Subject: Robot for our reception desks

Hello,

We run the front desks of office buildings. We are short of receptionists by day and of guards by night. We want an indoor reception and patrol robot that drives itself. It should greet and guide visitors by voice and on a touch screen, with a head that turns and nods towards them, and patrol the lobby after hours. Its cameras should pick out a face across the lobby and notice people in the dark. It carries nothing. We need 200 a year.

It has to pass our access gates, so it may be at most 620 mm wide and deep, and 1,450 mm high wherever the head points. It may weigh up to 80 kg. It should reach 0.9 m/s on smooth floors, use ramps of 5 degrees, and stay put on a ramp when its power fails. One person must then be able to wheel it away. A charge must last 8 hours. Cleaners spray near it, so we ask for IPX3.

The head should turn at least 80 degrees to each side, and look 10 degrees down and 25 up. Visitors lean on things. The screen must take 200 N pushed straight back or straight down, and the head 200 N from the side, without breaking. The head must not hurt a finger. The robot must notice stairs, stop when it touches something, and have a stop button.

Our charging docks are already installed. Each has two sprung contacts, 79 and 103 mm above the floor, which may meet the robot up to 30 mm off its centre line. The dock gives 14 A for 24 V-class batteries and has an infrared beacon.

The builder is a small equipment maker with a sheet-metal and plastics shop. It can't mould parts longer than 450 mm, and has nobody for hand-laid shells.

Regards,
Facilities purchasing

---

**What the floor asks of the drive**

I start with the ramp at the full 80 kg. The slope asks 785 N × sin 5° = 68 N, and I allow 20 N for rolling drag. On tyres of 165 mm that is 88 × 0.0825 / 2 = 3.6 N m a wheel. At 1 m/s it is 88 W.

The robot must turn on the spot between visitors, so I put two driven wheels on one axis near the middle, with castors at the corners. A steered wheel would need room to turn in. Separate gear motors would lie between the wheels, where I want the batteries. Hub motors leave that space free. Each gives 8 N m rated and 160 W, and at 695 degrees a second the robot does 1.0 m/s.

Six wheels on an uneven floor need springs somewhere. If I spring the castors, the laser scanner tilts with the body and the dock contacts change height. So the castors are rigid and the drive wheels are sprung. Each wheel sits on a milled aluminium trailing arm, 177 mm from pivot to axle. Both arms turn freely on one steel bar. Fixing them to the bar would steady the body sideways, but a stiff link lets an uneven floor unload one tyre.

The spring is squeezed from 145 to 101.7 mm at about 1.8 N/mm, which gives 77 N. It acts 225 mm from the pivot, so the tyre gets 77 × 225 / 177 = 98 N, plus about 42 N of the wheel's own weight. Two tyres at 140 N need a friction of 88 / 280 = 0.31 on the ramp. Backing up it, the arms take 98 / 177 of the push off the tyres, which then need 88 / (280 − 49) = 0.38. Rubber stops allow about 15 mm of wheel travel each way.

Each hub has a brake that springs shut without power. Two brakes of 4 N m hold 8 / 0.0825 = 97 N against the 68 N. A lever behind the rear hatch opens both by cable, so one person can wheel a dead robot away.

**Energy, low down**

Computer, display, lidar, cameras, scanner, router and fans take about 73 W, and driving brings the average to about 110 W. Eight hours is 880 Wh. Two iron-phosphate packs of 25.6 V and 20 Ah hold 1,024 Wh. They lie between the wheels on trays that unscrew from below, while the robot stands on four jack pads.

The chassis is a 12.7 mm steel plate. It takes the castors' threads directly and puts about 10 kg at the lowest level. A 6.35 mm steel deck stands 147 mm above it on rods and spacers. Both are laser-cut and tapped, which suits 200 a year without special tools.

**A column for people who lean**

A sideways shove of 200 N on the head, 1,223 mm up, puts 200 × 0.987 = 197 N m on the deck. Four aluminium profile posts, 190 mm apart across the robot, turn that into 0.52 kN in each. One M8 screw at each end carries it. Bent side frames, the electronics panel and the screen bracket brace the posts. A self-supporting sheet column would also work, but it would have to be opened for every cable. With posts the electronics stand free once the shells are off.

The screen hangs on four steel standoffs from the bracket. If the bracket's lower arm took the whole 200 N downward, its bending would be 200 × 87 / 2 = 8.7 N m with both ends held. The arm is 84 wide and 3.04 thick, so that is 67 MPa, well inside what the sheet bears. The strips that join it to the posts are only 24 high; their bending and twist have still to be worked out.

**The head's two axes**

For pan, the neck and head weigh an estimated 3.4 kg, all within 175 mm of the axis, so their inertia is under 0.105 kg m². Reaching 60 degrees a second in 0.2 s asks 0.55 N m. A small closed-loop stepper through a 64:16 toothed belt gives 1.1 N m. Mounting the motor directly would block the middle of the axis, where the cables must go. They pass through a hollow spindle to a clip about 260 mm below its top and simply twist. A slip ring isn't needed for 90 degrees each way.

Two 30 × 42 × 7 bearings stand 34.9 mm apart between centres. The shove gives 200 × 207.5 = 41,500 N mm at the upper one. The lower bearing then sees 1.2 kN and the upper 1.4 kN, against a rating of 2.9 kN.

For tilt, a worm gear motor holds the head without power. Even if the head's estimated 1.7 kg all lay 76 mm out, it would ask 1.3 N m, and the motor gives 3. A hand on the head would strip a worm, so a friction clutch sits between. Three spring stacks of 120 N on two faces with a mean radius of 16 mm slip at 360 × 0.3 × 2 × 0.016 = 3.5 N m. The angle encoder sits after the clutch, so a slip loses no position. The motor lowers the head through a resistor, which limits the force on a finger under the eyes.

**Shells within the shop's limits**

The column and skirt are longer than 450 mm or too wide to mould. I have them vacuum-formed from ABS, 3 mm thick, in halves that meet at the sides. That asks for generous blends and no undercuts, and openings are routed afterwards. Skirt and front cover flare at the foot and lap 10 mm over the outside of the tub's rim. Inside it, they would lead running water into the tub, beside the charging terminals. Head shells, face plate, neck, collar, fins and screen housing are small and need ribs, pegs or fine edges, so they are moulded. The longest is the screen bezel at 396 mm. A few odd shapes, such as the sonar horns, are sintered.

**Seeing, touching, stopping**

A planar scanner looks out of a slot round the front, and a lidar looks through a window above it. One eye holds a zoom camera and the other a thermal camera. Microphones lie in the shoulder, and speakers on the front posts. Edge sensors look at the floor 470 mm ahead of the front castors. Braking at 1.5 m/s² from 1 m/s takes 1 / (2 × 1.5) = 0.33 m, which leaves about 0.14 s to react to a stair. The tyres must give 80 × 1.5 − 20 = 100 N for it, a friction of 100 / (280 − 55) = 0.44. Down a ramp it is 168 / (280 − 93) = 0.9, too much to count on, so the robot must go slower there, at a speed yet to be found. The bumper presses on a ribbon switch. The switch, the stop button and the brake lever's contact all drop the drive relays, and so does a broken wire. The computer stays on.

After a touch at 1 m/s the robot still needs 0.33 m to stop, so the computer slows it near people. By ISO/TS 15066 a shin gives about 60 N/mm and may take 260 N for a moment, which is 260² / (2 × 60,000) = 0.56 J. At 0.1 m/s the full 80 kg carry 80 × 0.1² / 2 = 0.40 J, so 0.1 m/s is the limit until tests with a force gauge allow more. They are to be done before release. Braking to it takes 0.6 s and 0.33 m. With 0.2 s to react and a visitor who walks up at 1.6 m/s, that makes 0.33 + 0.2 + 0.8 × 1.6 = 1.8 m, so the robot begins to slow when the scanner sees anything within 2 m ahead that isn't on its map. It also keeps to the limit whenever the scanner falls silent or the robot backs up, since the scanner can't see behind it. The bumper leaves 62 degrees open at the back for the dock, and a leg touched there trips nothing. So in reverse each motor may give 5 N m at most, where the ramp asks 3.6. That pushes with 2 × 5 / 0.0825 = 121 N, under the 130 N that a shin may take for longer, and the computer stops the robot when its wheels stall. But over the 4.3 mm that a shin gives at 260 N, the push adds 0.52 J. That leaves 0.04 J for the 80 kg, so in reverse the limit must be 0.03 m/s. Nor may it back down a ramp, whose 68 N would come on top. The gap also needs a touch switch, which isn't in the model yet.

**Putting it together**

The tub, rods and sprung axle go on the chassis plate first, then the deck with its posts. Electronics, skirts and shoulder follow. The head is built on its spindle and lowered in. Front column, screen and rear column close it, and packs and castors go in from below. For service, four screws release the rear column. Its lamp and antenna leads have loops and unplug.

**Check against the brief**

- Width and depth: met, 550 and about 546 mm of 620.
- Height: met. It is 1,299 mm level and about 1,327 with the head fully up, of 1,450.
- Mass: 70 kg by estimate, to be weighed.
- Speed: met, 1.0 m/s with a clear way ahead, for 0.9.
- Ramp: met by the sums above for climbing and parking. With one wheel at the bottom of its travel its tyre bears only about 96 N, so grip on polished stone is to be tested.
- Wheeling away: about 20 N on the level and 80 N up the ramp, to be tested.
- Eight hours: 1,024 / 110 = 9.3 h with new packs, to be tested. Worn below 880 / 1,024 = 86%, they must be replaced.
- Head travel: met, 90 degrees each way, 15 down and 30 up, for 80, 10 and 25.
- 200 N loads: the metal parts worked above hold. The moulded shells and the rest of the screen's mounting are to be tested. The push on the head is missed: it tips the whole robot over well before 200 N, as told below. So is the push back on the screen wherever the robot can't roll, as against its dock.
- Finger: I expect under 40 N, to be tested. The gap under the eyes closes to about 4 mm.
- Dock: met in height and offset. The strips are centred at 79 and 103 mm and are plain for more than 30 mm each side. They take the 14 A through a 20 A fuse, and a receiver above them faces the beacon. The skirt's foot, 21 mm above them, stands 1.5 to 2 mm further out, and up to 3.7 at 30 mm off centre, which the sprung contacts have to make up: their travel must be asked of the buyer, and tried at a dock.
- IPX3: to be tested. Water running down the skirt and front cover drips off outside the tub. The 1.5 mm gap round the scanner, in its slot's floor, still needs a seal.
- Voice, cameras, stairs, touch and stop button: provided, to be tested. In the bumper's gap at the back, only the stalled wheels tell of a touch until the switch that it needs is added.
- Moulding limit: met, 396 mm of 450.

Three weak spots remain. The robot is built to survive 200 N but won't stay upright under it. Sideways on the head it tips at about 687 × 124 / 1,223 = 70 N, and it rocks on its springs from about 40 N. Pushed back at the screen, it would tip at about 687 × 156 / 884 = 121 N if it couldn't roll, with the castors as they lie after backing into the dock. That is the price of a narrow footprint, and too high a one when 70 kg can fall on a visitor. Even wheels at the very edge of 620 mm would hold only 687 × 310 / 1,223 = 174 N, and 785 × 310 / 1,223 = 199 N at the full 80 kg. Before release the base must grow towards 620 mm, with fixed feet at its edge that just clear a ramp, and the head must come lower, until the robot stands under a fifth of its weight, 687 / 5 = 137 N, pushed at its top from any side, as is usual for free-standing equipment. A harder shove will still tip it, so the 200 N stay missed, and the buyer must be asked whether that will do. How far out the feet and the bumper round them go, and how low the head comes, has still to be worked out: the model has the narrow base without fixed feet and the head at its present height. The 60 mm castors climb only about 3 mm from rest with 100 N of push, so raised sills need a ramp. And the speed limit near people makes it crawl in a full lobby, yet someone who steps out close ahead of it at full speed can still be hurt. This stays open: the computer must also slow it at corners and doors that hide people.

design.py (build123d, millimetres) builds the pieces and their assembly, and ends with product, the parts list, where each made piece names the folder of its shop programs. Its other words: bodies: what moves as one, the first standing still; joins: how the copies of a body hold; joints: a tree, each at 0 in the pose drawn; holds_by: the pair that keeps a setting, or hand, or load; loose: taken away before the rest moves; stops: copies that meet at the end of a range; couples: gears, screws, belts and cables; rolls: how it runs on the floor; springs: their two ends; cables: drawn only; order: each copy with the way it comes from, and how far; show: about six seconds of the product at work; along: threaded on before the wire is fixed; slings: cloth or cord fast to two bodies; in_place: wound, tied or threaded where it sits; yearly: how many are made in a year; spec: the ratings, loads, sizes and flows of such a product; drives: what moves each axis; tolerances: datums, sizes and fits that matter, by piece. Part 1 of 5:

FILE: design.py
"""Indoor reception and patrol robot: a two-wheel base, a column with a touch screen, and a head that pans and tilts. It faces -y."""

import functools
import math

from build123d import *


UP = (Align.CENTER, Align.CENTER, Align.MIN)
DOWN = (Align.CENTER, Align.CENTER, Align.MAX)
CLEAR = {3: 3.4, 4: 4.5, 5: 5.5, 6: 6.6, 8: 9}  # clearance holes, ISO 273 medium
PITCH = {3: 0.5, 4: 0.7, 5: 0.8, 6: 1, 8: 1.25, 10: 1.5}
TAPPING_PILOT, TAPPING_CLEAR = 2.3, 3.2  # for 2.9 screws in ABS
INSERT_D, INSERT_L = 5, 6  # M4 heat-set insert
CLINCH_HOLE, CLINCH_SHANK, CLINCH_D, CLINCH_H = 5.4, 0.9, 7.9, 2  # M4 self-clinching nut

# Stock and walls
WALL = 3  # vacuum-formed shells
SKIN = 2.5  # injection mouldings
TRIM = 2  # overlays
BOND = 0.1  # adhesive under overlays and blocks
STEEL_SHEET, STEEL_BEND = 1.9, 2
ALU_SHEET, ALU_BEND = 3.04, 4
PLATE = 7.94
SEAM = 0.25  # each half shell stops so far short of the middle

# Castors: twin wheels on an M10 stem
CASTOR_X, CASTOR_Y = 124, 168
CASTOR_D, CASTOR_W, CASTOR_WHEEL_W, CASTOR_H, CASTOR_TRAIL = 60, 54, 18.5, 70, 22
CASTOR_SEAT, CASTOR_STEM, CASTOR_STEM_L, CASTOR_PIN = 3, 10, 15, 8
CASTOR_POSES = [(-CASTOR_X, -CASTOR_Y, -15), (CASTOR_X, -CASTOR_Y, 15), (-CASTOR_X, CASTOR_Y, 180), (CASTOR_X, CASTOR_Y, 0)]

# Drive wheels on long trailing arms. Each arm swings by itself on bushes of its own, so that its spring alone sets its wheel's load.
# Their pivot is one bar, which carries no torque. It lies low and far ahead, so that the castors stay down up to 140 to 170 N of traction; a slope of 5 degrees at full acceleration asks 100
WHEEL_D, WHEEL_W, WHEEL_X, RIM_D = 165, 46, 191, 136
AXLE_D, AXLE_FLAT, AXLE_Z = 16, 6, WHEEL_D / 2
AXLE_Y = -10  # under the centre of mass
BRAKE_D, BRAKE_X = 72, 166  # the holding brake's drum, on the inner side of each hub
RELEASE_ARM, RELEASE_BOSS, RELEASE_X = (3, 12, 62), (14, 10), 160  # on the drum: the arm that holds the sheath of the hand release's cable, its boss, and the cable's place
SWING_L, SWING_Z, SWING_R, SPRING_Z = 177, 98, 13, 128  # from pivot to axle, the pivot's height, the arm's half depth, and its top
NOSE_L, BACK_L, NOSE_BLEND = 12, 66, 30  # the arm is level so far behind the pivot, and so far ahead of the axle
ROD_D, ROD_L, ROD_X, ROD_Y = 12, 147, 148, 48
BAR_D, JOURNAL_D, JOURNAL_L = 15, 13.97, 52  # the journals are 14 f7
BAR_EDGE, GROOVE_D, GROOVE_W = 2, 13.4, 1.1  # the bar's end past the groove for a circlip DIN 471 14 x 1
CIRCLIP_T, CIRCLIP_B, CIRCLIP_GAP = 1, 2.1, 3.3  # thickness, width opposite the gap, and the gap as fitted
CIRCLIP_LUG, CIRCLIP_WIDE, CIRCLIP_HOLE = 3.5, 3.4, 1.7  # its lugs, across and along the ring, and their plier holes
SHIM = (20, 14, 1)  # DIN 988, between the circlip and the arm's outer bush
BUSH_BORE, BUSH_D, BUSH_L, BUSH_FLANGE, BUSH_PRESS, SWING_PLAY = 14, 16, 12, (22, 1), 0.04, 0.5  # flanged composite bush 14 x 16 x 12, in a bore of 16 H7
CARRIER_BUSH_L = 15  # wrapped composite bush 14 x 16 x 15, in the arm's inner side; that side runs on the flange of the block's bush
BLOCK_L, BLOCK_W, BLOCK_EYE, BLOCK_SCREW = 38, 44, 16, (-31, 15)  # the eye reaches past the front castor's stem
DOWEL_D, DOWEL_L, DOWEL_AT = 5, 16, (-21, 15)
CARRIER_T, CARRIER_BLEND, LUG_L, TAIL_END, TAIL_T, ROD_SLOT = 32, 7, 52, 66, 17, (20, 15)
CLAMP_Y, CLAMP_GAP = 17, 0.2
DROOP_PAD, BUFFER = (24, 11.6, 8), (22, 11.6, 80)  # rubber stops on the rear rods, for 15 of wheel travel each way
SPRING_D, SPRING_WIRE, SPRING_COILS, SPRING_FREE = 29, 2.5, 12, 145
SPACER_D, SPACER_X, SPACER_Y = 20, 148, 112
JACK_AT, JACK_PAD = (186, 122), (30, 15)
END_THREAD, END_DRILL = 17, 21  # M6 in the ends of rods and spacers, and in the carrier

# Chassis and deck
CHASSIS_R, CHASSIS_T, CHASSIS_Z = 258, 12.7, CASTOR_H
CHASSIS_TOP = CHASSIS_Z + CHASSIS_T
DECK_R, DECK_T, DECK_REAR = 256, 6.35, 232
DECK_Z = CHASSIS_TOP + ROD_L
DECK_TOP = DECK_Z + DECK_T
SPRING_L = DECK_Z - SPRING_Z
GROMMET_D, GROMMET_BORE = 30, 24
MID_WAY, SIDE_WAY, REAR_WAY = (45, 0), (185, -55), (45, 210)  # cable ways through the deck, each on both sides
DROP_X, DROP_Y, DROP_D, DROP_L = 80, 218, 12, 30
EDGE_AT, EDGE_RISE, EDGE_DIP, EDGE_SPLAY = (88, -228), 19, 32, 18  # the edge sensors look through the window at the floor 470 ahead of the castors
EDGE_EYE, EDGE_FOOT, EDGE_SCREWS, DROP_NUT = (22, 8), (-14, 12, 42, 18, 4), [(9, 21), (21, 21)], (18, 6)

# Battery
PACK = (244.4, 122.4, 140)
PACK_Y, PACK_SOCKET_XS, PACK_SOCKET_Z = 84, (40, 20), 70
BAY, BAY_REACH = (246, 298), (180, 192)  # the opening in the chassis; width and end of its part in front, for a hand at the scanner
TRAY_L, TRAY_TONGUE, TRAY_LIP, TRAY_SCREWS = 282, 80, 40, (268, 60)
PAD = (200, 50, 26)  # the deck squeezes it by a quarter

# Base shells; profiles are (radius, height, blend) from the bottom up
TUB_Z, TUB_TOP, TUB_R, TUB_DRAFT = CHASSIS_Z - WALL, 139, 265.4, 1.2
TUB_OPENING, TUB_SCREW_R = 243, 251
CHIN_W, CHIN_DROP, CHIN_SLOPE, CHIN_Y, CHIN_EDGE = 124, 9, 18, 200, 5  # the tub reaches lower under the charging strips
DOCK_D, DOCK_L, DOCK_Z = 8, 16, 119  # the receiver of the dock's beacon
BUMPER_R, BUMPER_T, BUMPER_H, BUMPER_Z, BUMPER_ARC = 275, 3, 42, 104, 298
FOAM_T, FOAM_H, RIBBON_H, RIBBON_T, RIBBON_ARC, RIBBON_LEAD, RIBBON_HOLE = 6, 10, 16, 4.8, 284, 50, 4  # two soft foam tapes hold the bumper 0.9 off its switch; it trips at about 40 N
CONTACT_L, CONTACT_H, CONTACT_T, CONTACT_ZS, CONTACT_SCREW_ARC = 97, 10, 3.04, (79, 103), 8
CONTACT_WASHER, CONTACT_NUT_H = (7, 3.2, 0.5), 2.4
SLEEVE, SLEEVE_FLANGE, SLEEVE_HOLE, SLEEVE_SEAL = (6, 3.2, 4.5), (10, 1.5), 6.5, (10, 6, 1.2)  # each screw clamps strip, sleeve and terminal metal to metal; only a rubber washer presses on the tub
SKIRT_R, SKIRT_Z, SKIRT_KNEE, SKIRT_SLOPE, SKIRT_NECK, SKIRT_TOP = 261.5, 129, 285, 30, 186.5, 427
LAP_R, LAP_Z, LAP_TOP = 270.8, 142, 144.5  # skirt and front cover flare at the foot, and lap over the outside of the tub's rim
SLOT_Z, SLOT_BACK, SLOT_CORNER_X, SLOT_END = 200, -174, 100, (250, -82)
COVER_R, COVER_EDGE = 262.4, 6
COVER_SCREWS = [(60, -160), (228, -50)]
COVER_OPENING = [(205, 10), (205, -82, 12), (160, -122, 12), (100, -150, 12)]  # right half
SCANNER_D, SCANNER_Y, SCANNER_Z, SCANNER_H, SCANNER_SCREW_X = 54, -225, 160, 68, 18
STAND_HALF, STAND_FOOT, STAND_W, STAND_SCREW_X = 44, 66, 38, 57
SONAR_TURN, SONAR_Z, SONAR_OVAL, SONAR_HOLE, SONAR_D, SONAR_L = 20.5, 166, (26, 38), 22, 16, 18
REAR_SONAR_Z, REAR_SONAR_HOLE = 158, 16.27  # white, and flush with the skirt in holes of 41/64 inch
WINDOW_Z, WINDOW_H, WINDOW_W, WINDOW_TOP_W, WINDOW_OPENING = 246.5, 20, 228, 196, (198, 13, 6)
HATCH_W, HATCH_H, HATCH_Z, HATCH_R, HATCH_GAP = 150, 87, 219, 8, 0.6
MAGNET_D, MAGNET_T, MAGNET_X, MAGNET_RISE = 10, 3, 62, 31  # one near each corner of the hatch
INLET_AT, INLET_D, INLET_FRONT, INLET_BACK, INLET_FLANGE, INLET_NUT = (45, 205), 16, 11.5, 12, (19, 2.5), (18, 2)  # GX16 socket for a cable charger
BREAKER_FACE, BREAKER_Z, BREAKER_CUT, BREAKER_DEEP, BREAKER_SCREW = 240, 198, (22, 37), 30, (16, 220)
RELEASE_AT, RELEASE_CASE, RELEASE_BUSH, RELEASE_NUT, RELEASE_PEG = (-42, 205), (28, 12), (12, 7), (15, 2.5), (3, 10)  # the brakes' hand release
RELEASE_SHAFT, RELEASE_LEVER, RELEASE_TURN, RELEASE_OUTLET = 6, (31, 12, 5), 90, (7, -18, -6)
FIN_TURN = 58
FIN = [(-125, 147), (-97, 157.5, 25), (-62, 253, 32), (10, 253, 55), (88, 195, 55), (105, 147)]
RING_Z, RING_TOP, RING_FALL, RING_SPIGOT, RING_SPIGOT_TOP = 416, 433, 0.6, 180, 444
RING_R = SKIRT_NECK + BOND / 2 + WALL

# Column
COLUMN_R, COLUMN_FOOT_R, COLUMN_Z, COLUMN_KNEE, COLUMN_TOP = 177.5, 184, RING_TOP + 0.3, 535, 985.5
REAR_SCREW_TURN, REAR_SCREW_ZS = 31, (452, 720)
SCOOP_Y, SCOOP_Z, SCOOP_TOP, SCOOP_RAMPS, SCOOP_EDGE = 125, 568, 913, (24, 11), 8
SHIELD = [(51, 589, 50), (56, 716, 75), (152, 772, 6), (152, 790, 6)]  # right half
FITTING_Z, FITTING_D, FITTING_STEM, FITTING_L, FITTING_T, FITTING_CHAMFER = 819, 125, 43, 210, 8, 2
DISC_D, BAR_W, BAR_L, BAR_Y, LENS_T, LENS_LEDGE, BAR_LAMP = 94, 19, 142, -128, 3, 2, (8, 125, 2)
CAP_Z, CAP_TOP, CAP_EDGE, CAP_LIP_R, CAP_HOLE = COLUMN_TOP + 0.5, 1015, 22, 52, 40
RECESS_W, RECESS_Y, RECESS_R, RECESS_SLOPE, RECESS_EDGE = 120, 80, 20, 35, 6  # a palm's width in the back of the shoulder, open to the rear
STOP_Y, STOP_D, STOP_RISE, STOP_DEEP, STOP_TRAVEL = 115, 16, 27, 34, 4  # the stop button stands 15 over the shoulder
STOP_PAD_X, STOP_PAD = 30, (20, 16.8, 12)  # rubber feet under the recess take the blow
MIC_Y, MIC_XS, MIC_PORT, MIC_SCREW_X = -115, (-52.5, -17.5, 17.5, 52.5), 6, 72
MIC_SEAL, MIC_GAP, MIC_UNDER = (18, 5.2, 4), 2.8, 12  # the cap squeezes the foam by 30%
VENT_X, VENT_Z, VENT_PITCH, VENT_SLOT = 88, 870, 14, (34, 4.8)  # behind the screen

# Column frame
POST, POST_L, POST_X, POST_Y = 30, 746, 95, 55  # profile 30 x 30, slot 8
POST_LIP, POST_SLOT, POST_FLOOR, POST_CORE, POST_THREAD = 2.1, 8.2, 6, 6.8, 20
SHOULDER_R, SHOULDER_T = 174, 6.35
SHOULDER_Z = DECK_TOP + POST_L
SHOULDER_TOP = SHOULDER_Z + SHOULDER_T
RECESS_Z = SHOULDER_TOP + STOP_PAD[2] + WALL
FRAME_Z, FRAME_TOP, FRAME_FOOT_X, FRAME_FOOT_W, FRAME_SCREW_ZS = 415, 790, 172, 90, (490, 745)
FRAME_LEG_W = 14
EAR_Y, EAR_X, EAR_H = 69, 150, 24
BOSS_X, BOSS_T, BOSS_SPAN = 140, 12, (130, 152)
BOSS_ZS = (580, 774)
TAB_Y, TAB_H, TAB_END, TAB_R = 75, 16, 8, COLUMN_R - WALL - 0.3
TAB_SPACER = (12, 4.5, 10)  # between the lower tabs and the column, where it flares
SKIRT_LUG_T, SKIRT_LUG_HOLE, SKIRT_LUG_W = 10, (162, 28), 28
PANEL_Z, PANEL_TOP, PANEL_SCREW_ZS = 420, 755, (440, 735)
PANEL_Y = POST_Y + POST / 2
LAMP_SOCKET_AT, LOOP_Z, LOOP_Y, LOOP_XS = (65, 690), 500, 108, (80, 86, 100)  # GX16 socket for the back lamps, and the service loops of the rear column's leads

# Electronics: centres, sizes and screw patterns
EAR_T, SOCKET_L = 3, 4  # the mounting ears and sockets of the bought boxes
DRIVER_AT, DRIVER, DRIVER_SCREWS = (0, -138), (134, 97, 31), (150, 70)
LIDAR_AT, LIDAR, LIDAR_SCREW_X = (0, -218), (120, 44, 24), 68
MIC, MIC_TOP = (130, 18), CAP_TOP - WALL - MIC_GAP
FAN_AT, FAN_S, FAN_T, FAN_PITCH, FAN_BORE, FAN_HUB = (122, 168), 60, 25, 50, 57, 31
GRILLE_W, GRILLE_PITCH, GRILLE_LS = 8, 14.5, (36, 54, 54, 36)  # slots under each fan, too narrow for a finger
COMPUTER_Z, COMPUTER, COMPUTER_SCREWS = 530, (150, 150, 55), (120, 166)
ROUTER_Z, ROUTER, ROUTER_SCREW_X = 570, (84, 96, 28), 49
AMPLIFIER_Z, AMPLIFIER, AMPLIFIER_SCREW_X = 460, (70, 50, 22), 42
SPEAKER_Z, SPEAKER, SPEAKER_SCREW_Y = 868, (40, 84, 34), 50
ANTENNA_X, ANTENNA_Z, ANTENNA = 90, 830, (18, 90, 1)
BOARD_T, STANDOFF_L, PLUG_H = 1.6, 10, 8
POWER_AT, POWER_BOARD = (0, 135), [(75, -110, 3), (75, -55, 2), (85, -55, 3), (85, 55, 3)]  # right half; its tongue lies between the posts
POWER_SCREWS = [(-80, -50), (80, -50), (-80, 50), (80, 50), (-8, -44), (1, 28), (52, -27), (-70, -105), (70, -105), (-8, -80)]
SENSOR_PLUGS = ("right edge", "right front", "right sonar", "right rear sonar", "right rear", "dock", "left rear", "left rear sonar", "left sonar", "left front", "left edge")
POWER_PLUGS = {"pack 1": (64, -42), "pack 2": (40, -42), "breaker": (39, -11), "charge": (56, 43), "inlet": (72, 42), "drive": (62, -62), "stop": (-1, 18), "bumper": (11, 18), "release": (3, -45),
               "left fan": (-55, 29), "right fan": (-63, 29), "computer": (-26, -47), "amplifier": (-26, -62), "head": (-14, -103), "driver logic": (-42, -47), "display": (-70.5, -47), "router": (-61, -47),
               "zoom": (-59, -104), "lidar": (-49, -104), "scanner": (-39, -104), "computer bus": (-12, -62), "pack 2 bus": (2, -62), "pack 1 bus": (16, -62),
               **{name: (10 * k - 68, 47) for k, name in enumerate(SENSOR_PLUGS)}}
POWER_PEGS = {"charge": (3, 6.17, -2.33), "breaker": (4, 10.73, 2.44)}  # holes and their offsets for the pegs of Molex Mega-Fit and Mini-Fit Sr
HEAD_BOARD_Z, HEAD_BOARD, HEAD_BOARD_SCREWS = 690, (100, 70), (90, 60)
HEAD_PLUGS = {"tilt": (-31, 27), "encoder": (-14, 27), "pan": (9, 27), "home": (29, 27), "supply": (-26, -27),
              "left eye": (3, -27), "right eye": (11, -27), "bar": (23, -27), "disc": (31, -27)}
LAMP_D, LAMP_HOLE, LAMP_R, LAMP_STANDOFF = 72, 46, 29, 6

# Ring terminals on the charging strips, and the P-clip of the head's loom
RING_TERMINAL_HOLE = 3.2  # hole in the ring
RING_TERMINAL_B = 6.6  # ring's outer diameter
RING_TERMINAL_T = 0.8  # ring thickness
RING_TERMINAL_F = 5.5  # from the stud's axis to the sleeve
RING_TERMINAL_H = 10.5  # sleeve length
RING_TERMINAL_BARREL = 4.0  # barrel's outer diameter; its bore is BARREL - 2 T
RING_TERMINAL_BARRELL = 4.8  # barrel length
RING_TERMINAL_SLEEVE = 4.9  # sleeve diameter before crimping
P_CLIP_NYLON_D = 10  # diameter of the cable or bundle that it holds
P_CLIP_NYLON_W = 10  # width of the band
P_CLIP_NYLON_T = 1.2  # thickness of the band
P_CLIP_NYLON_BEND = 1  # inner radius of the upper leg's bend
P_CLIP_NYLON_HOLE = 4.4  # screw hole
P_CLIP_NYLON_HX = 13.0  # from the cable's axis to the screw
P_CLIP_NYLON_END = 18.0  # from the cable's axis to the legs' end

# Screen: sizes in its own plane, z out of its face
SCREEN_AT, SCREEN_LEAN = (0, -229, 884), 12
SCREEN_W, SCREEN_H, SCREEN_T, SCREEN_R = 396, 238, 24, 10
PICTURE, PICTURE_Y, DISPLAY, DISPLAY_Y = (356, 200), 3, (370, 216, 12), 5
SCREEN_CAMERA_Y, SCREEN_SCREWS = 110, (383, 100)
GATE_RELIEF = (24, 1.8, 4)  # in the bezel's lower rim, for the stub of the back's gate
VESA, SHROUD, SCREEN_STANDOFF, STANDOFF_HOLE, SCREEN_HOLE = 100, 140, 60, 17, 24  # VESA 100, M4
SCREEN_POST_D, SCREEN_SPIGOT, SCREEN_STUD, SCREEN_RELIEF, SCREEN_THREAD, TOMMY_D, TOMMY_Z = 14, 10, 6.5, (3, 1.1), 11, 4, 30  # the standoffs
BRACKET_W, BRACKET_TOP, BRACKET_BOTTOM, BRACKET_SCREW_ZS = 120, 931, 803, (782, 952)
BRACKET_NECK, BRACKET_LIP = 84, 5  # the lower arm passes between the axes of the screen's screws, and the web ends so far below them

# Pan axis
PAN_RANGE, PAN_STOP = 90, 95
PAN_BORE, PAN_BALLS, PAN_OD, PAN_W = 30, 34.2, 42, 7  # ball bearing 6806
HOUSING_D, HOUSING_H, PILOT_D, PILOT_L, HOUSING_FLOOR, HOUSING_LIP, HOUSING_SCREW_R = 80, 31, 52, 14, 3, 38.5, 33
RETAINER_T = 2.28
BEARING_TOP = SHOULDER_TOP + HOUSING_H
BEARING_STACK = HOUSING_H + PILOT_L - HOUSING_FLOOR - 0.1
OUTER_SPACER = (PAN_OD - 0.2, HOUSING_LIP, BEARING_STACK - 2 * PAN_W)
SPINDLE_L, SPINDLE_BORE, SPINDLE_SHOULDER, SPINDLE_RISE, SPINDLE_THREAD, SPINDLE_FLAT, SPINDLE_FLAT_L = 80, 20, 33.5, 14.5, 11, 13.8, 33
SPINDLE_Z = BEARING_TOP - 0.1
FLANGE_D, FLANGE_T, FLANGE_STEP = 96, 10, 2
COLLET_D, COLLET_BORE, COLLET_L = 34, 30.2, 5  # the rings on the spindle
BELT_PITCH, BELT_W, BELT_TEETH, BIG_TEETH, SMALL_TEETH = 3, 9, 100, 64, 16  # HTD 3M
BELT_C = 86.96  # centres for the belt of 300
BELT_BACK, BELT_LAND, BELT_TOOTH = 0.8, 0.38, [(0.35, 1.15), (0.65, 0.94), (0.88, 0.55), (1.1, 0)]
PULLEY_HUB_L, PULLEY_FLANGE_T, PULLEY_FACE = 7, 1.2, 10.3
PULLEY_L = PULLEY_HUB_L + 2 * PULLEY_FLANGE_T + PULLEY_FACE
PULLEY_TOP = SPINDLE_Z - BEARING_STACK - COLLET_L
BELT_Z = PULLEY_TOP - PULLEY_HUB_L - PULLEY_FLANGE_T - PULLEY_FACE / 2
FLAG_W, FLAG_L, FLAG_HUB, FLAG_T = 14, 56, 50, 3.04
FLAG_Z = PULLEY_TOP - PULLEY_L - FLAG_T
PAN_PIN_D, PAN_PIN_R, PAN_PIN_L = 12, 50, 35
HOME_X, HOME_D, HOME_L, HOME_GAP = -49, 8, 40, 2
PAN_NUT_D, PAN_NUT_H, BIG_HUB, SMALL_HUB, STEPPER_D = 45, 7, 44, 12, 5  # slotted nut KM6
STEPPER_S, STEPPER_L, STEPPER_PITCH, STEPPER_PILOT, STEPPER_SHAFT = 42.3, 68, 31, 22, 24  # NEMA 17 with its encoder and driver
MOTOR_STANDOFF, MOTOR_STANDOFFS = 40, (40, 58)
STEPPER_Z = SHOULDER_Z - MOTOR_STANDOFF - ALU_SHEET
SHOULDER_WAY = (-78, 0)

# Neck
NECK_Z, NECK_FOOT_R, NECK_KNEES, NECK_R, NECK_TOP = 1018, 57.5, (1056, 1112), 75, 1130
NECK_SCREW = (14, 38)
BIB = [(25, 1058, 14), (42, 1116)]  # right half of the raised panel
BIB_T = 1.4
COLLAR_R, COLLAR_H, COLLAR_T, THROAT, THROAT_H, THROAT_T = 80, 15, 2, (79, 45), 34, 1.8
COLLAR_EDGE, RIM_FRONT, RIM_REAR = (1.5, 0.6), (18, 34), (25, 10)  # the rim stops short of the eyes: where its top and its foot end, across and rearward

# Tilt axis
TILT_RANGE, TILT_STOPS = (-15, 30), (-16, 32)
FLANGE_Z = SPINDLE_Z + SPINDLE_RISE
CHEEK_Z = FLANGE_Z + FLANGE_T - FLANGE_STEP
CHEEK_X, CHEEK_W, CHEEK_L, CHEEK_SCREW_Y = 31, 44, 181.5, 13
TILT_Z = CHEEK_Z + CHEEK_L
TILT_BORE, TILT_BALLS, TILT_OD, TILT_W, TILT_LIP = 15, 17.9, 24, 5, 21  # ball bearing 6802
TIE_D, TIE_Y, TIE_ZS, TIE_HEAD, STEP_X = 14, 14, (40, 72), 13.5, CHEEK_X - 0.05  # cross ties, by their height over the cheeks' feet
TILT_SEAT = TILT_OD - 0.02  # N7
WORM_BOX, WORM_END, WORM_MOTOR, WORM_SHAFT, WORM_FLAT, WORM_OUT = (58, 40, 33), 18, (31.5, 52), 8, 3, 15
WORM_BOSS, WORM_THREAD, WORM_PILOT = (13, 1), 6, (13.02, 1.5)
WORM_SCREWS = [(-15, 13), (15, 13), (-15, -35), (15, -35)]
CRADLE_X, CRADLE_Y, CRADLE, CRADLE_SCREW = 47, -57, (216, 100), (33, 18)
ARM_H, ARM_REAR, ARM_FOOT_X = 60, 48, 24
PIVOT_HUB, PIVOT_FLANGE, PIVOT_FLANGE_T, PIVOT_SCREW_R, PIVOT_SHOULDER, PIVOT_BORE, PIVOT_SET_X = 22, 40, 3, 16, 17.5, 10.5, 43.5
LINING, CLUTCH_FLANGE_T, CLUTCH_PLATE, CLUTCH_SCREW_R = (PIVOT_FLANGE, 24, 0.8), 2, (58, 24, 2.66), 25  # 3 x 120 N on two faces: it slips at 3.5 N m
DISC_SPRING, DISC_SPRINGS, DISC_FITTED = (8, 4.2, 0.4), 5, 0.515  # DIN 2093 A, 0.6 high when free
ENCODER_D, ENCODER_T = 32, 8
DRIVE_PIVOT = (CHEEK_X + 2, WORM_SHAFT + 0.02, LINING[2], CLUTCH_FLANGE_T)  # inner end, bore, gap under the flange, and its thickness
HOLLOW_PIVOT = (CHEEK_X - ENCODER_T - 2, PIVOT_BORE, 0, PIVOT_FLANGE_T)
TILT_PIN_D, TILT_PIN_R, TILT_PIN_L = 10, 42, 15
ZOOM, ZOOM_BARREL, ZOOM_SCREWS, THERMAL, THERMAL_BARREL = (50, 60, 90), 36, (38, 48), (44, 56, 28), 24

# Head: sizes from the tilt axis
EYE_X, HEAD_R, FACE_Y, FACE_R = 82, 76, -77.5, 74
BROW = [(0, 75.7), (-26, 72.5), (-52, 64.5), (FACE_Y, 52.5)]  # half height between the eyes, from the seam forward
FACE_T, EYE_RISE = 2, 5
EYE_RING_D, EYE_RING_BORE, EYE_RING_T = 143, 125, 3
EYE_D, EYE_FLANGE, PUPIL_D, PUPIL_T = 74, 82, 40, 2
EYE_CONE = (EYE_RING_BORE / 2 - 0.3, EYE_D / 2 + 3, EYE_RISE)
EYE_TOP, EYE_STEP = FACE_T + EYE_RISE + 2, EYE_RISE - 0.5
HOOD_D, HOOD_TAIL_D, HOOD_BORE, HOOD_TAIL = 43, 44, ZOOM_BARREL + 2, 14  # the tail laps the camera's barrel
EYE_LENS = [(HOOD_D / 2 + BOND, 0), (EYE_FLANGE / 2, 0), (EYE_FLANGE / 2, EYE_STEP), (EYE_D / 2 - 0.2, EYE_STEP), (EYE_D / 2 - 0.2, EYE_TOP - 2), (PUPIL_D / 2 + 3, EYE_TOP), (HOOD_D / 2 + BOND, EYE_TOP)]
HOOD = [(HOOD_BORE / 2, -HOOD_TAIL), (HOOD_TAIL_D / 2, -HOOD_TAIL), (HOOD_TAIL_D / 2, 0), (HOOD_D / 2, 0), (HOOD_D / 2, EYE_TOP - 0.3), (HOOD_D / 2 - 0.3, EYE_TOP),
        (PUPIL_D / 2 + BOND, EYE_TOP), (PUPIL_D / 2 + BOND, EYE_TOP - PUPIL_T), (HOOD_BORE / 2, EYE_TOP - PUPIL_T)]
BRIDGE_LENS_D, BRIDGE_PITCH, BRIDGE_SCREW_Z = 14, 23, 39
HEAD_TUBE, HEAD_BOSS, HEAD_WELL, WELL_T = (122, 40), (58, 43), (7, 6.2), 2.1
PEG_D, PEG_WALL, PEG_L, PEG_SLEEVE = 6, 1.1, 10, (9.9, 5.8, 8)  # the face plate plugs into the wells
BELLOWS_W, BELLOWS_Z, BELLOWS_H, BELLOWS_T, BELLOWS_FOLDS = 78, -61, 10, 0.4, 8  # it opens to 75
YOKE_SLOT = (43.5, 47, -48, 60)  # half width at its ends and at the seam, front and rear end
VISOR_R, VISOR_T, VISOR_W, VISOR_END = 72, 3, 90, 76  # it runs so many degrees from straight down to the rear


# ---------------------------------------------------------------- outlines and places

def both(x, *rest):
    return [(-x, *rest), (x, *rest)]


def four(x, y):
    return [(-x, -y), (x, -y), (-x, y), (x, y)]


def half(size):
    return size[0] / 2, size[1] / 2


def polar(radius, angle):
    return radius * math.cos(math.radians(angle)), radius * math.sin(math.radians(angle))


def slope(angle):
    return math.tan(math.radians(angle))


def symmetric(corners):
    """The right half of an outline, followed by its mirror image."""
    return [*corners, *((-c[0], *c[1:]) for c in reversed(corners))]


def outline(corners):
    """A face through corners (x, y) or (x, y, blend radius)."""
    points, ends, edges = [Vector(c[0], c[1]) for c in corners], [], []
    for k, c in enumerate(corners):
        back, on = (points[k - 1] - points[k]).normalized(), (points[(k + 1) % len(points)] - points[k]).normalized()
        radius, angle = c[2] if len(c) > 2 else 0, math.radians(back.get_angle(on)) / 2
        leg = radius / math.tan(angle) if radius else 0
        ends.append((points[k] + back * leg, points[k] + (back + on).normalized() * radius * (1 / math.sin(angle) - 1) if radius else None, points[k] + on * leg))
    for (start, middle, end), following in zip(ends, ends[1:] + ends[:1]):
        if middle is not None:
            edges.append(Edge.make_three_point_arc(start, middle, end))
        edges.append(Edge.make_line(end, following[0]))
    face = Face(Wire(edges))
    return face if face.normal_at().Z > 0 else -face


def shifted(corners, by):
    """An open line of corners moved to its left, the blends with it."""
    ways = [(Vector(b[0], b[1]) - Vector(a[0], a[1])).normalized() for a, b in zip(corners, corners[1:])]
    moved = []
    for c, before, after in zip(corners, ways[:1] + ways, ways + ways[-1:]):
        point = Vector(c[0], c[1]) + Vector(0, 0, 1).cross(before + after) * (by / (1 + before.dot(after)))
        radius = c[2] - math.copysign(1, before.cross(after).Z) * by if len(c) > 2 else 0
        moved.append((point.X, point.Y, max(radius, 0)))
    return moved


def folded(corners, thickness, radius):
    """The section of a bent sheet whose right face runs through the corners."""
    left = [(b[0] - a[0]) * (c[1] - b[1]) > (b[1] - a[1]) * (c[0] - b[0]) for a, b, c in zip(corners, corners[1:], corners[2:])]
    face = [corners[0], *((*c, radius + thickness * turn) for c, turn in zip(corners[1:], left)), corners[-1]]
    return outline(face + shifted(face, thickness)[::-1])


def swing(face, reach, stop):
    """The angle at which a face of a wheel's arm meets a stop; both are so far above the pivot, and the stop so far behind it."""
    return math.degrees(math.atan2(stop, reach) - math.asin(face / math.hypot(reach, stop)))


def turned(profile, wall=0, below=0, above=0):
    """The solid inside a profile about z, or the room a wall further in; open ends run on by below and above."""
    line = shifted(profile, wall)
    for end, near, z in ((0, 1, profile[0][1] - below), (-1, -2, profile[-1][1] + above)):
        if profile[end][0]:
            (r, h), (r1, h1) = line[end][:2], line[near][:2]
            line[end] = (r + (r1 - r) * (z - h) / (h1 - h), z)
    with BuildPart() as body:
        revolve(Plane.XZ * outline([(0, line[0][1])] * bool(profile[0][0]) + line + [(0, line[-1][1])] * bool(profile[-1][0])), Axis.Z)
    return body.part.rotate(Axis.Z, 1)  # the seam of the surface lies off the parting


def creases(body, below, above):
    """The edges between two heights at which faces meet at an angle."""
    normals = lambda edge: [face.normal_at(edge @ 0.5) for face in body.faces() if any(edge.is_same(other) for other in face.edges())]
    return [edge for edge in body.edges() if below < (edge @ 0.5).Z < above and normals(edge)[0].dot(normals(edge)[-1]) < 0.99]


def facing(point, normal, across=None):
    """A place whose z points along normal."""
    return Location(Plane(point, across, normal) if across else Plane(point, z_dir=normal))


def radial(radius, angle, z):
    """A place on a cylinder about z, its own z outward and its y up."""
    return facing((*polar(radius, angle), z), (*polar(1, angle), 0), (*polar(1, angle + 90), 0))


def above(points, z):
    return [Pos(x, y, z) for x, y in points]


def below(points, z):
    return [facing((x, y, z), -Z, X) for x, y in points]


def on(place, points, z=0):
    return [place * Pos(x, y, z) for x, y in points]


def tub_radius(z):
    return TUB_R + (z - TUB_Z) * slope(TUB_DRAFT)


def column_radius(z):
    return COLUMN_R + (COLUMN_FOOT_R - COLUMN_R) * max(COLUMN_KNEE - z, 0) / (COLUMN_KNEE - COLUMN_Z)


def cover_radius(z):
    return COVER_R - (z - SKIRT_Z) * slope(TUB_DRAFT)


X, Y, Z = Vector(1, 0, 0), Vector(0, 1, 0), Vector(0, 0, 1)
SIDES = [Rot(0, 0, 0), Rot(0, 0, 180)]  # the robot's left (+x), then its right
WHEEL_SIDES = [Pos(0, AXLE_Y) * side for side in SIDES]
SWING = Pos(0, AXLE_Y - SWING_L, SWING_Z)
BLOCKS = [SWING * side * Pos(ROD_X - CARRIER_T / 2 - BUSH_FLANGE[1] - SWING_PLAY / 2, 0) for side in SIDES]
SHIM_X = ROD_X + CARRIER_T / 2 + BUSH_FLANGE[1]
CIRCLIP_X = SHIM_X + SHIM[2]
BAR_END = CIRCLIP_X + CIRCLIP_T + BAR_EDGE
DROOP = swing(SPRING_Z - SWING_Z - TAIL_T, SWING_L + ROD_Y + DROOP_PAD[0] / 2, CHASSIS_TOP + DROOP_PAD[2] - SWING_Z)
BUMP = swing(SPRING_Z - SWING_Z, SWING_L + ROD_Y + BUFFER[0] / 2, DECK_Z - BUFFER[2] - SWING_Z)
EDGE_SIGHT = facing((0, 0, EDGE_RISE), Vector(*polar(1, 90 + EDGE_SPLAY), slope(EDGE_DIP)), (*polar(1, EDGE_SPLAY), 0))  # the left sensor in its mount; it looks along -z
SCREEN = Location(SCREEN_AT, (90 - SCREEN_LEAN, 0, 0))
HEAD = Location((0, 0, TILT_Z))
FITTING = facing((0, SCOOP_Y + BOND, FITTING_Z), Y, -X)
LAMP_LEADS, LEAD_HOLE = [FITTING * Pos(-LAMP_R, 0), FITTING * Pos(0, BAR_Y + BAR_L / 2 - 12)], 8
PANEL_FRONT = facing((0, PANEL_Y, 0), -Y, X)
PANEL_REAR = facing((0, PANEL_Y + ALU_SHEET, 0), Y, -X)
LAMP_SOCKET = facing((LAMP_SOCKET_AT[0], PANEL_Y, LAMP_SOCKET_AT[1]), Y, -X)
POWER_PLACE = Location((*POWER_AT, DECK_TOP + STANDOFF_L))
LOOM_POST = facing((-P_CLIP_NYLON_HX, -PANEL_Y, BRACKET_SCREW_ZS[0]), Y, -X)
HEAD_BOARD_PLACE = PANEL_FRONT * Pos(0, HEAD_BOARD_Z, STANDOFF_L)
CRADLE_FRONT = HEAD * facing((0, CRADLE_Y - ALU_SHEET, 0), -Y, X)
LAMP_PLACES = [CRADLE_FRONT * Pos(-EYE_X, 0, LAMP_STANDOFF), CRADLE_FRONT * Pos(EYE_X, 0, LAMP_STANDOFF) * Rot(0, 0, 180)]
EYES = [HEAD * facing((x, FACE_Y, 0), -Y, X) for x in (-EYE_X, EYE_X)]
SONARS = [radial(cover_radius(SONAR_Z), -90 + turn, SONAR_Z) * Rot(-TUB_DRAFT, 0, 0) for turn in (-SONAR_TURN, SONAR_TURN)]
REAR_SONARS = [radial(SKIRT_R, 90 + turn, REAR_SONAR_Z) for turn in (SONAR_TURN, -SONAR_TURN)]
DOCK = radial(tub_radius(DOCK_Z), 90, DOCK_Z)
MAGNETS = [facing((x, BREAKER_FACE, HATCH_Z + z), Y) for x, z in four(MAGNET_X, MAGNET_RISE)]
INLET = facing((INLET_AT[0], BREAKER_FACE - STEEL_SHEET, INLET_AT[1]), Y, -X)
RELEASE = facing((RELEASE_AT[0], BREAKER_FACE - STEEL_SHEET, RELEASE_AT[1]), Y, -X)
REAR_SCREWS = [radial(column_radius(z - 4), turn, z) for z in REAR_SCREW_ZS for turn in (REAR_SCREW_TURN, 180 - REAR_SCREW_TURN)]
CONTACT_R = tub_radius(max(CONTACT_ZS) + CONTACT_H / 2)
CONTACT_SHIFTS = [tub_radius(z + CONTACT_H / 2) - CONTACT_R + 0.03 for z in CONTACT_ZS]
CONTACT_SCREWS = [Pos(0, shift) * radial(CONTACT_R + CONTACT_T, 90 + turn, z) for z, shift in zip(CONTACT_ZS, CONTACT_SHIFTS) for turn in (-CONTACT_SCREW_ARC, CONTACT_SCREW_ARC)]
WAYS = [p for way in (MID_WAY, SIDE_WAY, REAR_WAY) for p in both(*way)]
RODS = [(way * ROD_X, AXLE_Y + y) for way in (1, -1) for y in (-ROD_Y, ROD_Y)]
SPRING_RODS = RODS[1::2]
PILLARS = RODS + both(SPACER_X, SPACER_Y)
BLOCK_HOLES = [(BLOCK_SCREW[0], way * BLOCK_SCREW[1]) for way in (-1, 1)]
BLOCK_SCREWS, DOWELS = ([tuple(place.position)[:2] for block in BLOCKS for place in on(block, points)] for points in (BLOCK_HOLES, [DOWEL_AT]))
EDGE_HOLES = [(way * (EDGE_AT[0] + x), EDGE_AT[1] + y) for way in (1, -1) for x, y in EDGE_SCREWS]
TRAY_HOLES = [(x, way * PACK_Y + y) for way in (1, -1) for x, y in four(*half(TRAY_SCREWS))]
TUB_SCREWS = [polar(TUB_SCREW_R, 60 * k) for k in range(6)]
FAN_SCREWS = [(x + k * FAN_PITCH / 2, y + k * FAN_PITCH / 2) for x, y in both(*FAN_AT) for k in (-1, 1)]
HOUSING_SCREWS = [polar(HOUSING_SCREW_R, 45 + 90 * k) for k in range(4)]
CAP_SCREWS = [polar(HOUSING_SCREW_R, 90 * k) for k in range(4)]
PAN_PINS = [polar(PAN_PIN_R, 180 + way * (PAN_STOP + math.degrees(math.asin((FLAG_W + PAN_PIN_D) / 2 / PAN_PIN_R)))) for way in (-1, 1)]
MOTOR_POSTS = [(BELT_C + x, y) for x, y in four(*half(MOTOR_STANDOFFS))]
TILT_PIN_FREE = math.degrees(math.asin((CHEEK_W + TILT_PIN_D) / 2 / TILT_PIN_R))
TILT_PINS = [polar(TILT_PIN_R, -90 - TILT_PIN_FREE + TILT_STOPS[0]), polar(TILT_PIN_R, -90 + TILT_PIN_FREE + TILT_STOPS[1])]  # (y, z) on the cradle
PIVOT_SCREWS = [polar(PIVOT_SCREW_R, 120 * k) for k in range(3)]
CLUTCH_SCREWS = [polar(CLUTCH_SCREW_R, 60 + 120 * k) for k in range(3)]
TIES = [point for z in TIE_ZS for point in both(TIE_Y, z - CHEEK_L)]
BEZEL_SCREWS = [(x, y) for x in (-SCREEN_SCREWS[0] / 2, SCREEN_SCREWS[0] / 2) for y in (-SCREEN_SCREWS[1], 0, SCREEN_SCREWS[1])]
VENTS = [(x, VENT_Z + k * VENT_PITCH) for x in (-VENT_X, VENT_X) for k in range(-2, 3)]

# Sockets of the bought units, each in its unit's frame
PACK_SOCKET, PACK_BUS = (facing((x, -PACK[1] / 2 - SOCKET_L, PACK_SOCKET_Z), -Y, X) for x in PACK_SOCKET_XS)
DRIVER_PORTS = {name: facing((x, DRIVER[1] / 2 + SOCKET_L, 18), Y, X) for name, x in (("right", -45), ("logic", -30), ("bus", -15), ("supply", 10), ("stop", 28), ("left", 45))}
LIDAR_PORTS = {name: Pos(x, 12, LIDAR[2] + SOCKET_L) for name, x in (("data", 0), ("supply", -24))}
SCANNER_PORTS = {name: facing((0, SCANNER_D / 2 + SOCKET_L - 1, z), Y, X) for name, z in (("data", 15), ("supply", 5))}
FAN_SOCKET = facing((0, -FAN_S / 2 - SOCKET_L, 10), -Y, X)
BREAKER_TERMINALS = [facing((x, 0, -BREAKER_DEEP - 5), -Z) for x in (-6, 6)]
RELEASE_OUTLETS = [facing(point, -Y) for point in both(*RELEASE_OUTLET)]
STOP_TERMINALS = [facing((x, 0, -STOP_DEEP), -Z) for x in (-3.5, 3.5)]
COMPUTER_PORTS = {name: Pos(x, y, COMPUTER[2] + SOCKET_L) for y, names in ((-60, ("supply", "driver", "lidar", "scanner", "router")), (60, ("thermal", "zoom", "face", "display", "microphones")))
                  for x, name in zip(range(-52, 53, 26), names)} | {name: facing((x, -COMPUTER[1] / 2 - SOCKET_L, 35), -Y, X) for name, x in (("sound", 30), ("bus", -12))}
ROUTER_PORTS = {name: facing((x, way * (ROUTER[1] / 2 + SOCKET_L), 14), Y * way, X) for name, x, way in (("network", -30, -1), ("supply", 30, -1), ("left", -25, 1), ("right", 25, 1))}
AMPLIFIER_PORTS = {name: facing((x, -AMPLIFIER[1] / 2 - SOCKET_L, 12), -Y, X) for name, x in (("left", -24), ("sound", -8), ("supply", 8), ("right", 24))}
SPEAKER_SOCKET = facing((0, -SPEAKER[1] / 2 - SOCKET_L, 24), -Y, X)
MIC_SOCKET = facing((0, MIC[1] / 2 + SOCKET_L, -MIC_UNDER / 2), Y, X)
DISPLAY_PORTS = {name: facing((x, 0, SKIN - SCREEN_T - SOCKET_L), -Z, X) for name, x in (("supply", -5), ("data", 5))}
STEPPER_SOCKET = facing((0, 0, -STEPPER_L - SOCKET_L), -Z, X)
WORM_SOCKET = facing((0, WORM_END - WORM_BOX[0] - WORM_MOTOR[1] - SOCKET_L, -WORM_BOX[2] / 2), -Y, X)
ENCODER_SOCKET = facing((0, -ENCODER_D / 2 - 25 - SOCKET_L, -ENCODER_T / 2 - 1), -Y, X)
MICRO_SOCKET = (8, 3)  # the cameras' plugs pass through the hollow pivot
ZOOM_SOCKET, ZOOM_SUPPLY = (facing((0, y, -ZOOM[2] - SOCKET_L), -Z, X) for y in (0, -7))
THERMAL_SOCKET = facing((0, -14, -THERMAL[2] - SOCKET_L), -Z, X)
FACE_SOCKET = facing((0, 0, -SOCKET_L), -Z, X)

TUB = [(0, TUB_Z), (TUB_R, TUB_Z, 6), (tub_radius(TUB_TOP), TUB_TOP)]
SKIRT = [(LAP_R, SKIRT_Z), (LAP_R, LAP_Z, 5), (SKIRT_R, LAP_TOP, 3), (SKIRT_R, SKIRT_KNEE, SKIRT_R), (SKIRT_NECK, SKIRT_KNEE + (SKIRT_R - SKIRT_NECK) / slope(SKIRT_SLOPE), 3), (SKIRT_NECK, SKIRT_TOP)]
RING = [(RING_R, RING_Z), (RING_R, RING_TOP - RING_FALL, 5), (RING_SPIGOT, RING_TOP, 1), (RING_SPIGOT, RING_SPIGOT_TOP)]
COLUMN = [(COLUMN_FOOT_R, COLUMN_Z), (COLUMN_R, COLUMN_KNEE, 600), (COLUMN_R, COLUMN_TOP)]
CAP_LIP_TOP = BEARING_TOP + RETAINER_T + WALL
CAP = [(COLUMN_R + 0.2, CAP_Z), (COLUMN_R - 0.6, CAP_TOP, CAP_EDGE), (CAP_LIP_R + 0.5, CAP_TOP, 1), (CAP_LIP_R, CAP_LIP_TOP, 6), (0, CAP_LIP_TOP)]
NECK = [(NECK_FOOT_R - 0.4, NECK_Z), (NECK_FOOT_R + 0.2, NECK_KNEES[0], 15), (NECK_R - 0.3, NECK_KNEES[1], 15), (NECK_R, NECK_TOP)]


# ---------------------------------------------------------------- base frame

def make_chassis_plate():
    with BuildPart() as plate:
        with BuildSketch():
            Circle(CHASSIS_R)
            (x, y), (width, end) = half(BAY), BAY_REACH
            add(outline(symmetric([(width / 2, -end, 12), (width / 2, -y, 4), (x, -y, 4), (x, y, 4)])), mode=Mode.SUBTRACT)  # the packs come out through it
            for side in WHEEL_SIDES:  # one opening for each wheel, its carrier's lug and its cable
                near, wheel, far, reach, lug = ROD_X - CARRIER_T / 2 - 3, WHEEL_X - WHEEL_W / 2 - 3, WHEEL_X + WHEEL_W / 2 + 4, WHEEL_D / 2 + 8, LUG_L / 2 + 7
                corners = [(near - 20, lug), (wheel, lug), (wheel, reach), (far, reach)]
                add(side * outline([(x, -y, 4) for x, y in corners] + [(x, y, 4) for x, y in corners[::-1]]), mode=Mode.SUBTRACT)
            with Locations((0, CHASSIS_R)):
                RectangleRounded(CONTACT_L + 10, 28, 5, mode=Mode.SUBTRACT)  # clears the lower contact's nuts
        extrude(amount=CHASSIS_T)
        for d, points in ((CASTOR_STEM, four(CASTOR_X, CASTOR_Y)), (CLEAR[6], PILLARS), (6, BLOCK_SCREWS), (4, TUB_SCREWS), (DROP_D, four(DROP_X, DROP_Y)),
                          (5, TRAY_HOLES + both(STAND_SCREW_X, SCANNER_Y)), (DOWEL_D - 0.02, DOWELS), (8, four(*JACK_AT))):
            with Locations(*points):
                Hole(d / 2)
    return plate.part


def make_deck():
    around = lambda centre, points: [(centre[0] + x, centre[1] + y) for x, y in points]
    with BuildPart() as deck:
        with BuildSketch():
            Circle(DECK_R)
            with Locations((0, DECK_REAR)):
                Rectangle(2 * DECK_R, DECK_R, align=(Align.CENTER, Align.MIN), mode=Mode.SUBTRACT)  # room behind the hatch
            for k, length in enumerate(GRILLE_LS):
                with Locations(*both(FAN_AT[0] + (k - (len(GRILLE_LS) - 1) / 2) * GRILLE_PITCH, FAN_AT[1])):
                    SlotOverall(length, GRILLE_W, rotation=90, mode=Mode.SUBTRACT)
        extrude(amount=DECK_T)
        tapped = [*around(DRIVER_AT, four(*half(DRIVER_SCREWS))), *around(LIDAR_AT, both(LIDAR_SCREW_X, 0)), *FAN_SCREWS, *EDGE_HOLES, *both(*BREAKER_SCREW), *(p for at in COVER_SCREWS for p in both(*at))]
        for d, points in ((CLEAR[6], PILLARS), (CLEAR[8], four(POST_X, POST_Y)), (GROMMET_D, WAYS), (4, tapped), (3, around(POWER_AT, POWER_SCREWS))):
            with Locations(*points):
                Hole(d / 2)
    return deck.part


def pillar(diameter, length=ROD_L):
    """A bar between two plates, tapped M6 at both ends."""
    with BuildPart() as bar:
        Cylinder(diameter / 2, length, align=UP)
        chamfer(bar.edges().filter_by(GeomType.CIRCLE), 0.5)
        with Locations(facing((0, 0, 0), -Z), Pos(0, 0, length)):
            Hole(3, END_THREAD)
            Hole(2.5, END_DRILL)
    return bar.part


def make_deck_spacer():
    return pillar(SPACER_D)

def make_guide_rod():
    return pillar(ROD_D)


def carrier_outline():
    """About the axle. The motor's shaft lies in the slot, and the clamp bears on its flat; the spring presses on the tail."""
    foot, slot, lug, nose = CLAMP_GAP - AXLE_FLAT, AXLE_D + 0.04, LUG_L / 2, -SWING_L - SWING_R
    top, eye = SPRING_Z - AXLE_Z, SWING_Z - AXLE_Z
    with BuildSketch() as side:
        add(outline([(nose, eye + SWING_R, SWING_R - 1), (nose, eye - SWING_R, SWING_R - 1), (NOSE_L - SWING_L, eye - SWING_R, NOSE_BLEND), (-lug, top - 2 * SWING_R, CARRIER_BLEND), (-lug, foot, 1), (lug, foot, 1),
                     (lug, top - TAIL_T, CARRIER_BLEND), (TAIL_END, top - TAIL_T, 2), (TAIL_END, top, 2), (-BACK_L, top, NOSE_BLEND), (NOSE_L - SWING_L, eye + SWING_R, NOSE_BLEND)]))
        with Locations((0, -slot / 2)):
            SlotOverall(2 * slot, slot, rotation=90, mode=Mode.SUBTRACT)
    return side.sketch


def rod_slots():
    """The rods pass through the arm with 1 of room all round, at every swing."""
    with BuildSketch() as slots:
        with Locations((0, 1 - ROD_Y), (0, 1 + ROD_Y)):
            SlotOverall(*ROD_SLOT, rotation=90)
    return slots.sketch


def make_wheel_carrier():
    foot = CLAMP_GAP - AXLE_FLAT
    with BuildPart() as carrier:
        extrude(Plane.YZ * carrier_outline(), CARRIER_T / 2, both=True)
        extrude(rod_slots(), SPRING_Z - AXLE_Z, mode=Mode.SUBTRACT)
        with Locations(*[facing((way * CARRIER_T / 2, -SWING_L, SWING_Z - AXLE_Z), X * way) for way in (-1, 1)]):
            CounterSinkHole(BUSH_D / 2, BUSH_D / 2 + BUSH_FLANGE[1], counter_sink_angle=90)
        with Locations(*[facing((0, y, foot), -Z) for y in (-CLAMP_Y, CLAMP_Y)]):
            Hole(3, END_THREAD)
            Hole(2.5, END_DRILL)
    return carrier.part


def block_outline():
    """From above; the bush's flange lies on x = 0."""
    corners = [(0, SWING_R, 1), (-BLOCK_EYE, SWING_R, 5), (-BLOCK_EYE, BLOCK_W / 2, 2), (-BLOCK_L, BLOCK_W / 2, 2)]
    return outline(corners + [(x, -y, r) for x, y, r in corners[::-1]])


def make_pivot_block():
    """About the bar. A dowel places it, and the bar lines it up with the other block before the screws are tightened."""
    foot = CHASSIS_TOP - SWING_Z
    with BuildPart() as block:
        extrude(Pos(0, 0, foot) * block_outline(), SWING_R - foot)
        with Locations(facing((0, 0, 0), X)):
            CounterSinkHole(BUSH_D / 2, BUSH_D / 2 + BUSH_FLANGE[1], counter_sink_angle=90)
        with Locations(*above(BLOCK_HOLES, SWING_R)):
            Hole(CLEAR[6] / 2)
        with Locations(*below([DOWEL_AT], foot)):
            CounterSinkHole(DOWEL_D / 2 + 0.01, DOWEL_D / 2 + 0.3, DOWEL_L / 2 + 1.5, 90)
    return block.part


def make_swing_bar():
    """Each journal lies in a block's bush, and an arm turns freely on it. The circlips keep the arms on, and the bar in its place."""
    with BuildPart() as bar:
        Cylinder(BAR_D / 2, 2 * (BAR_END - JOURNAL_L))
        Cylinder(JOURNAL_D / 2, 2 * BAR_END)
        chamfer(bar.edges().group_by(Axis.Z)[0] + bar.edges().group_by(Axis.Z)[-1], 0.8)
        with BuildSketch(Plane.XZ):
            with Locations(*[(GROOVE_D / 2, way * (BAR_END - BAR_EDGE - GROOVE_W / 2)) for way in (-1, 1)]):
                Rectangle(BAR_D - GROOVE_D, GROOVE_W, align=(Align.MIN, Align.CENTER))
        revolve(axis=Axis.Z, mode=Mode.SUBTRACT)
    return bar.part


def make_axle_clamp():
    with BuildPart() as clamp:
        with BuildSketch():
            RectangleRounded(CARRIER_T, LUG_L, 4)
            with Locations((0, -CLAMP_Y), (0, CLAMP_Y)):
                Circle(CLEAR[6] / 2, mode=Mode.SUBTRACT)
        extrude(amount=PLATE)
    return clamp.part


def tube(outside, bore, length):
    with BuildPart() as piece:
        with BuildSketch():
            Circle(outside / 2)
            Circle(bore / 2, mode=Mode.SUBTRACT)
        extrude(amount=length)
    return piece.part


def make_wheel_spring():
    return tube(SPRING_D, SPRING_D - 2 * SPRING_WIRE, SPRING_L)


def make_battery_tray():
    """Screwed under the chassis. With the robot raised on its jack pads both come out downward; the pack's leads have a loop, and unplug at the pack."""
    side = PACK[1] / 2 + 0.5 + STEEL_SHEET
    with BuildPart() as tray:
        extrude(Plane.YZ * folded([(-side, TRAY_LIP), (-side, 0), (side, 0), (side, TRAY_LIP)], STEEL_SHEET, STEEL_BEND), PACK[0] / 2 - 10, both=True)
        with BuildSketch():
            RectangleRounded(TRAY_L, TRAY_TONGUE, 4)
            with GridLocations(*TRAY_SCREWS, 2, 2):
                Circle(CLEAR[5] / 2, mode=Mode.SUBTRACT)
        extrude(amount=STEEL_SHEET)
    return tray.part


def make_scanner_stand():
    height = SCANNER_Z - CHASSIS_TOP - STEEL_SHEET
    with BuildPart() as stand:
        extrude(Plane.XZ * folded(symmetric([(-STAND_FOOT, 0), (-STAND_HALF, 0), (-STAND_HALF, height)]), STEEL_SHEET, STEEL_BEND), STAND_W / 2, both=True)
        for d, x in ((CLEAR[5], STAND_SCREW_X), (CLEAR[3], SCANNER_SCREW_X)):
            with Locations(*both(x, 0)):
                Hole(d / 2)
    return stand.part


def make_breaker_bracket():
    """Hangs under the deck behind the hatch, whose magnets hold on its four corners."""
    neck, low, high, tab = DECK_Z - 8, HATCH_Z - MAGNET_RISE - 2 * MAGNET_D, HATCH_Z + MAGNET_RISE + MAGNET_D, BREAKER_SCREW[0] + 9
    wing = MAGNET_X + MAGNET_D
    with BuildPart() as bracket:
        extrude(Plane.YZ * folded([(BREAKER_FACE, low), (BREAKER_FACE, DECK_Z), (BREAKER_SCREW[1] - 8, DECK_Z)], STEEL_SHEET, STEEL_BEND), tab, both=True)
        extrude(Plane.XZ.offset(-BREAKER_FACE) * outline(symmetric([(wing, low, 5), (wing, high, 5), (tab + 8, high, 5), (tab + 8, neck, 2)])), STEEL_SHEET)
        with Locations((0, BREAKER_FACE, BREAKER_Z)):
            Box(BREAKER_CUT[0], 10, BREAKER_CUT[1], mode=Mode.SUBTRACT)
        for place, d in ((INLET, INLET_D), (RELEASE, RELEASE_BUSH[0]), (RELEASE * Pos(0, RELEASE_PEG[1]), RELEASE_PEG[0])):
            with Locations(place * Pos(0, 0, STEEL_SHEET)):
                Hole(d / 2 + 0.1, 5)
        with Locations(*both(*BREAKER_SCREW, DECK_Z)):
            Hole(CLEAR[4] / 2, 5)
    return bracket.part


def make_left_edge_mount():
    """Stands on the deck under the nose of its sensor, whose two nuts clamp the eye."""
    (eye, thick), (x, y, length, width, sole) = EDGE_EYE, EDGE_FOOT
    with BuildPart() as mount:
        with BuildSketch(Plane(EDGE_SIGHT).offset(DROP_NUT[1])):
            Circle(eye / 2)
            with Locations((-2, 0)):
                Rectangle(eye / 2 + 2, 2 * EDGE_RISE, align=(Align.MIN, Align.MIN))
            Circle(DROP_D / 2 + 0.15, mode=Mode.SUBTRACT)
        extrude(amount=thick)
        split(bisect_by=Plane.XY)
        with BuildSketch():
            with Locations((x, y)):
                RectangleRounded(length, width, 3, align=Align.MIN)
            with Locations(*EDGE_SCREWS):
                Circle(CLEAR[4] / 2, mode=Mode.SUBTRACT)
        extrude(amount=sole)
    return mount.part


def make_right_edge_mount():
    with BuildPart() as mount:
        add(mirror(make_left_edge_mount(), Plane.YZ, mode=Mode.PRIVATE))
    return mount.part


# ---------------------------------------------------------------- base shells

def tub_body(wall=0, past=0):
    low, rise = TUB_Z - CHIN_DROP, 3 * CHIN_DROP
    side = CHIN_W / 2 + rise / slope(CHIN_SLOPE)
    with BuildPart() as chin:
        add(turned([(0, low), (tub_radius(low), low, 6), (tub_radius(low + rise), low + rise)], wall))
        extrude(Plane.XZ * outline(shifted([(-side, low + rise), (0, low - CHIN_W / 2 * slope(CHIN_SLOPE)), (side, low + rise)], wall)), -2 * TUB_R, mode=Mode.INTERSECT)
        fillet([edge for edge in creases(chin.part, low - 1, low + rise - 4) if (edge @ 0.5).Y > CHIN_Y / 4], CHIN_EDGE - wall)
        split(bisect_by=Plane((0, CHIN_Y + wall * math.sqrt(2), TUB_Z), z_dir=(0, 1, 1)))
    with BuildPart() as body:
        add(turned(TUB, wall, above=past))
        add(chin.part)
    return body.part
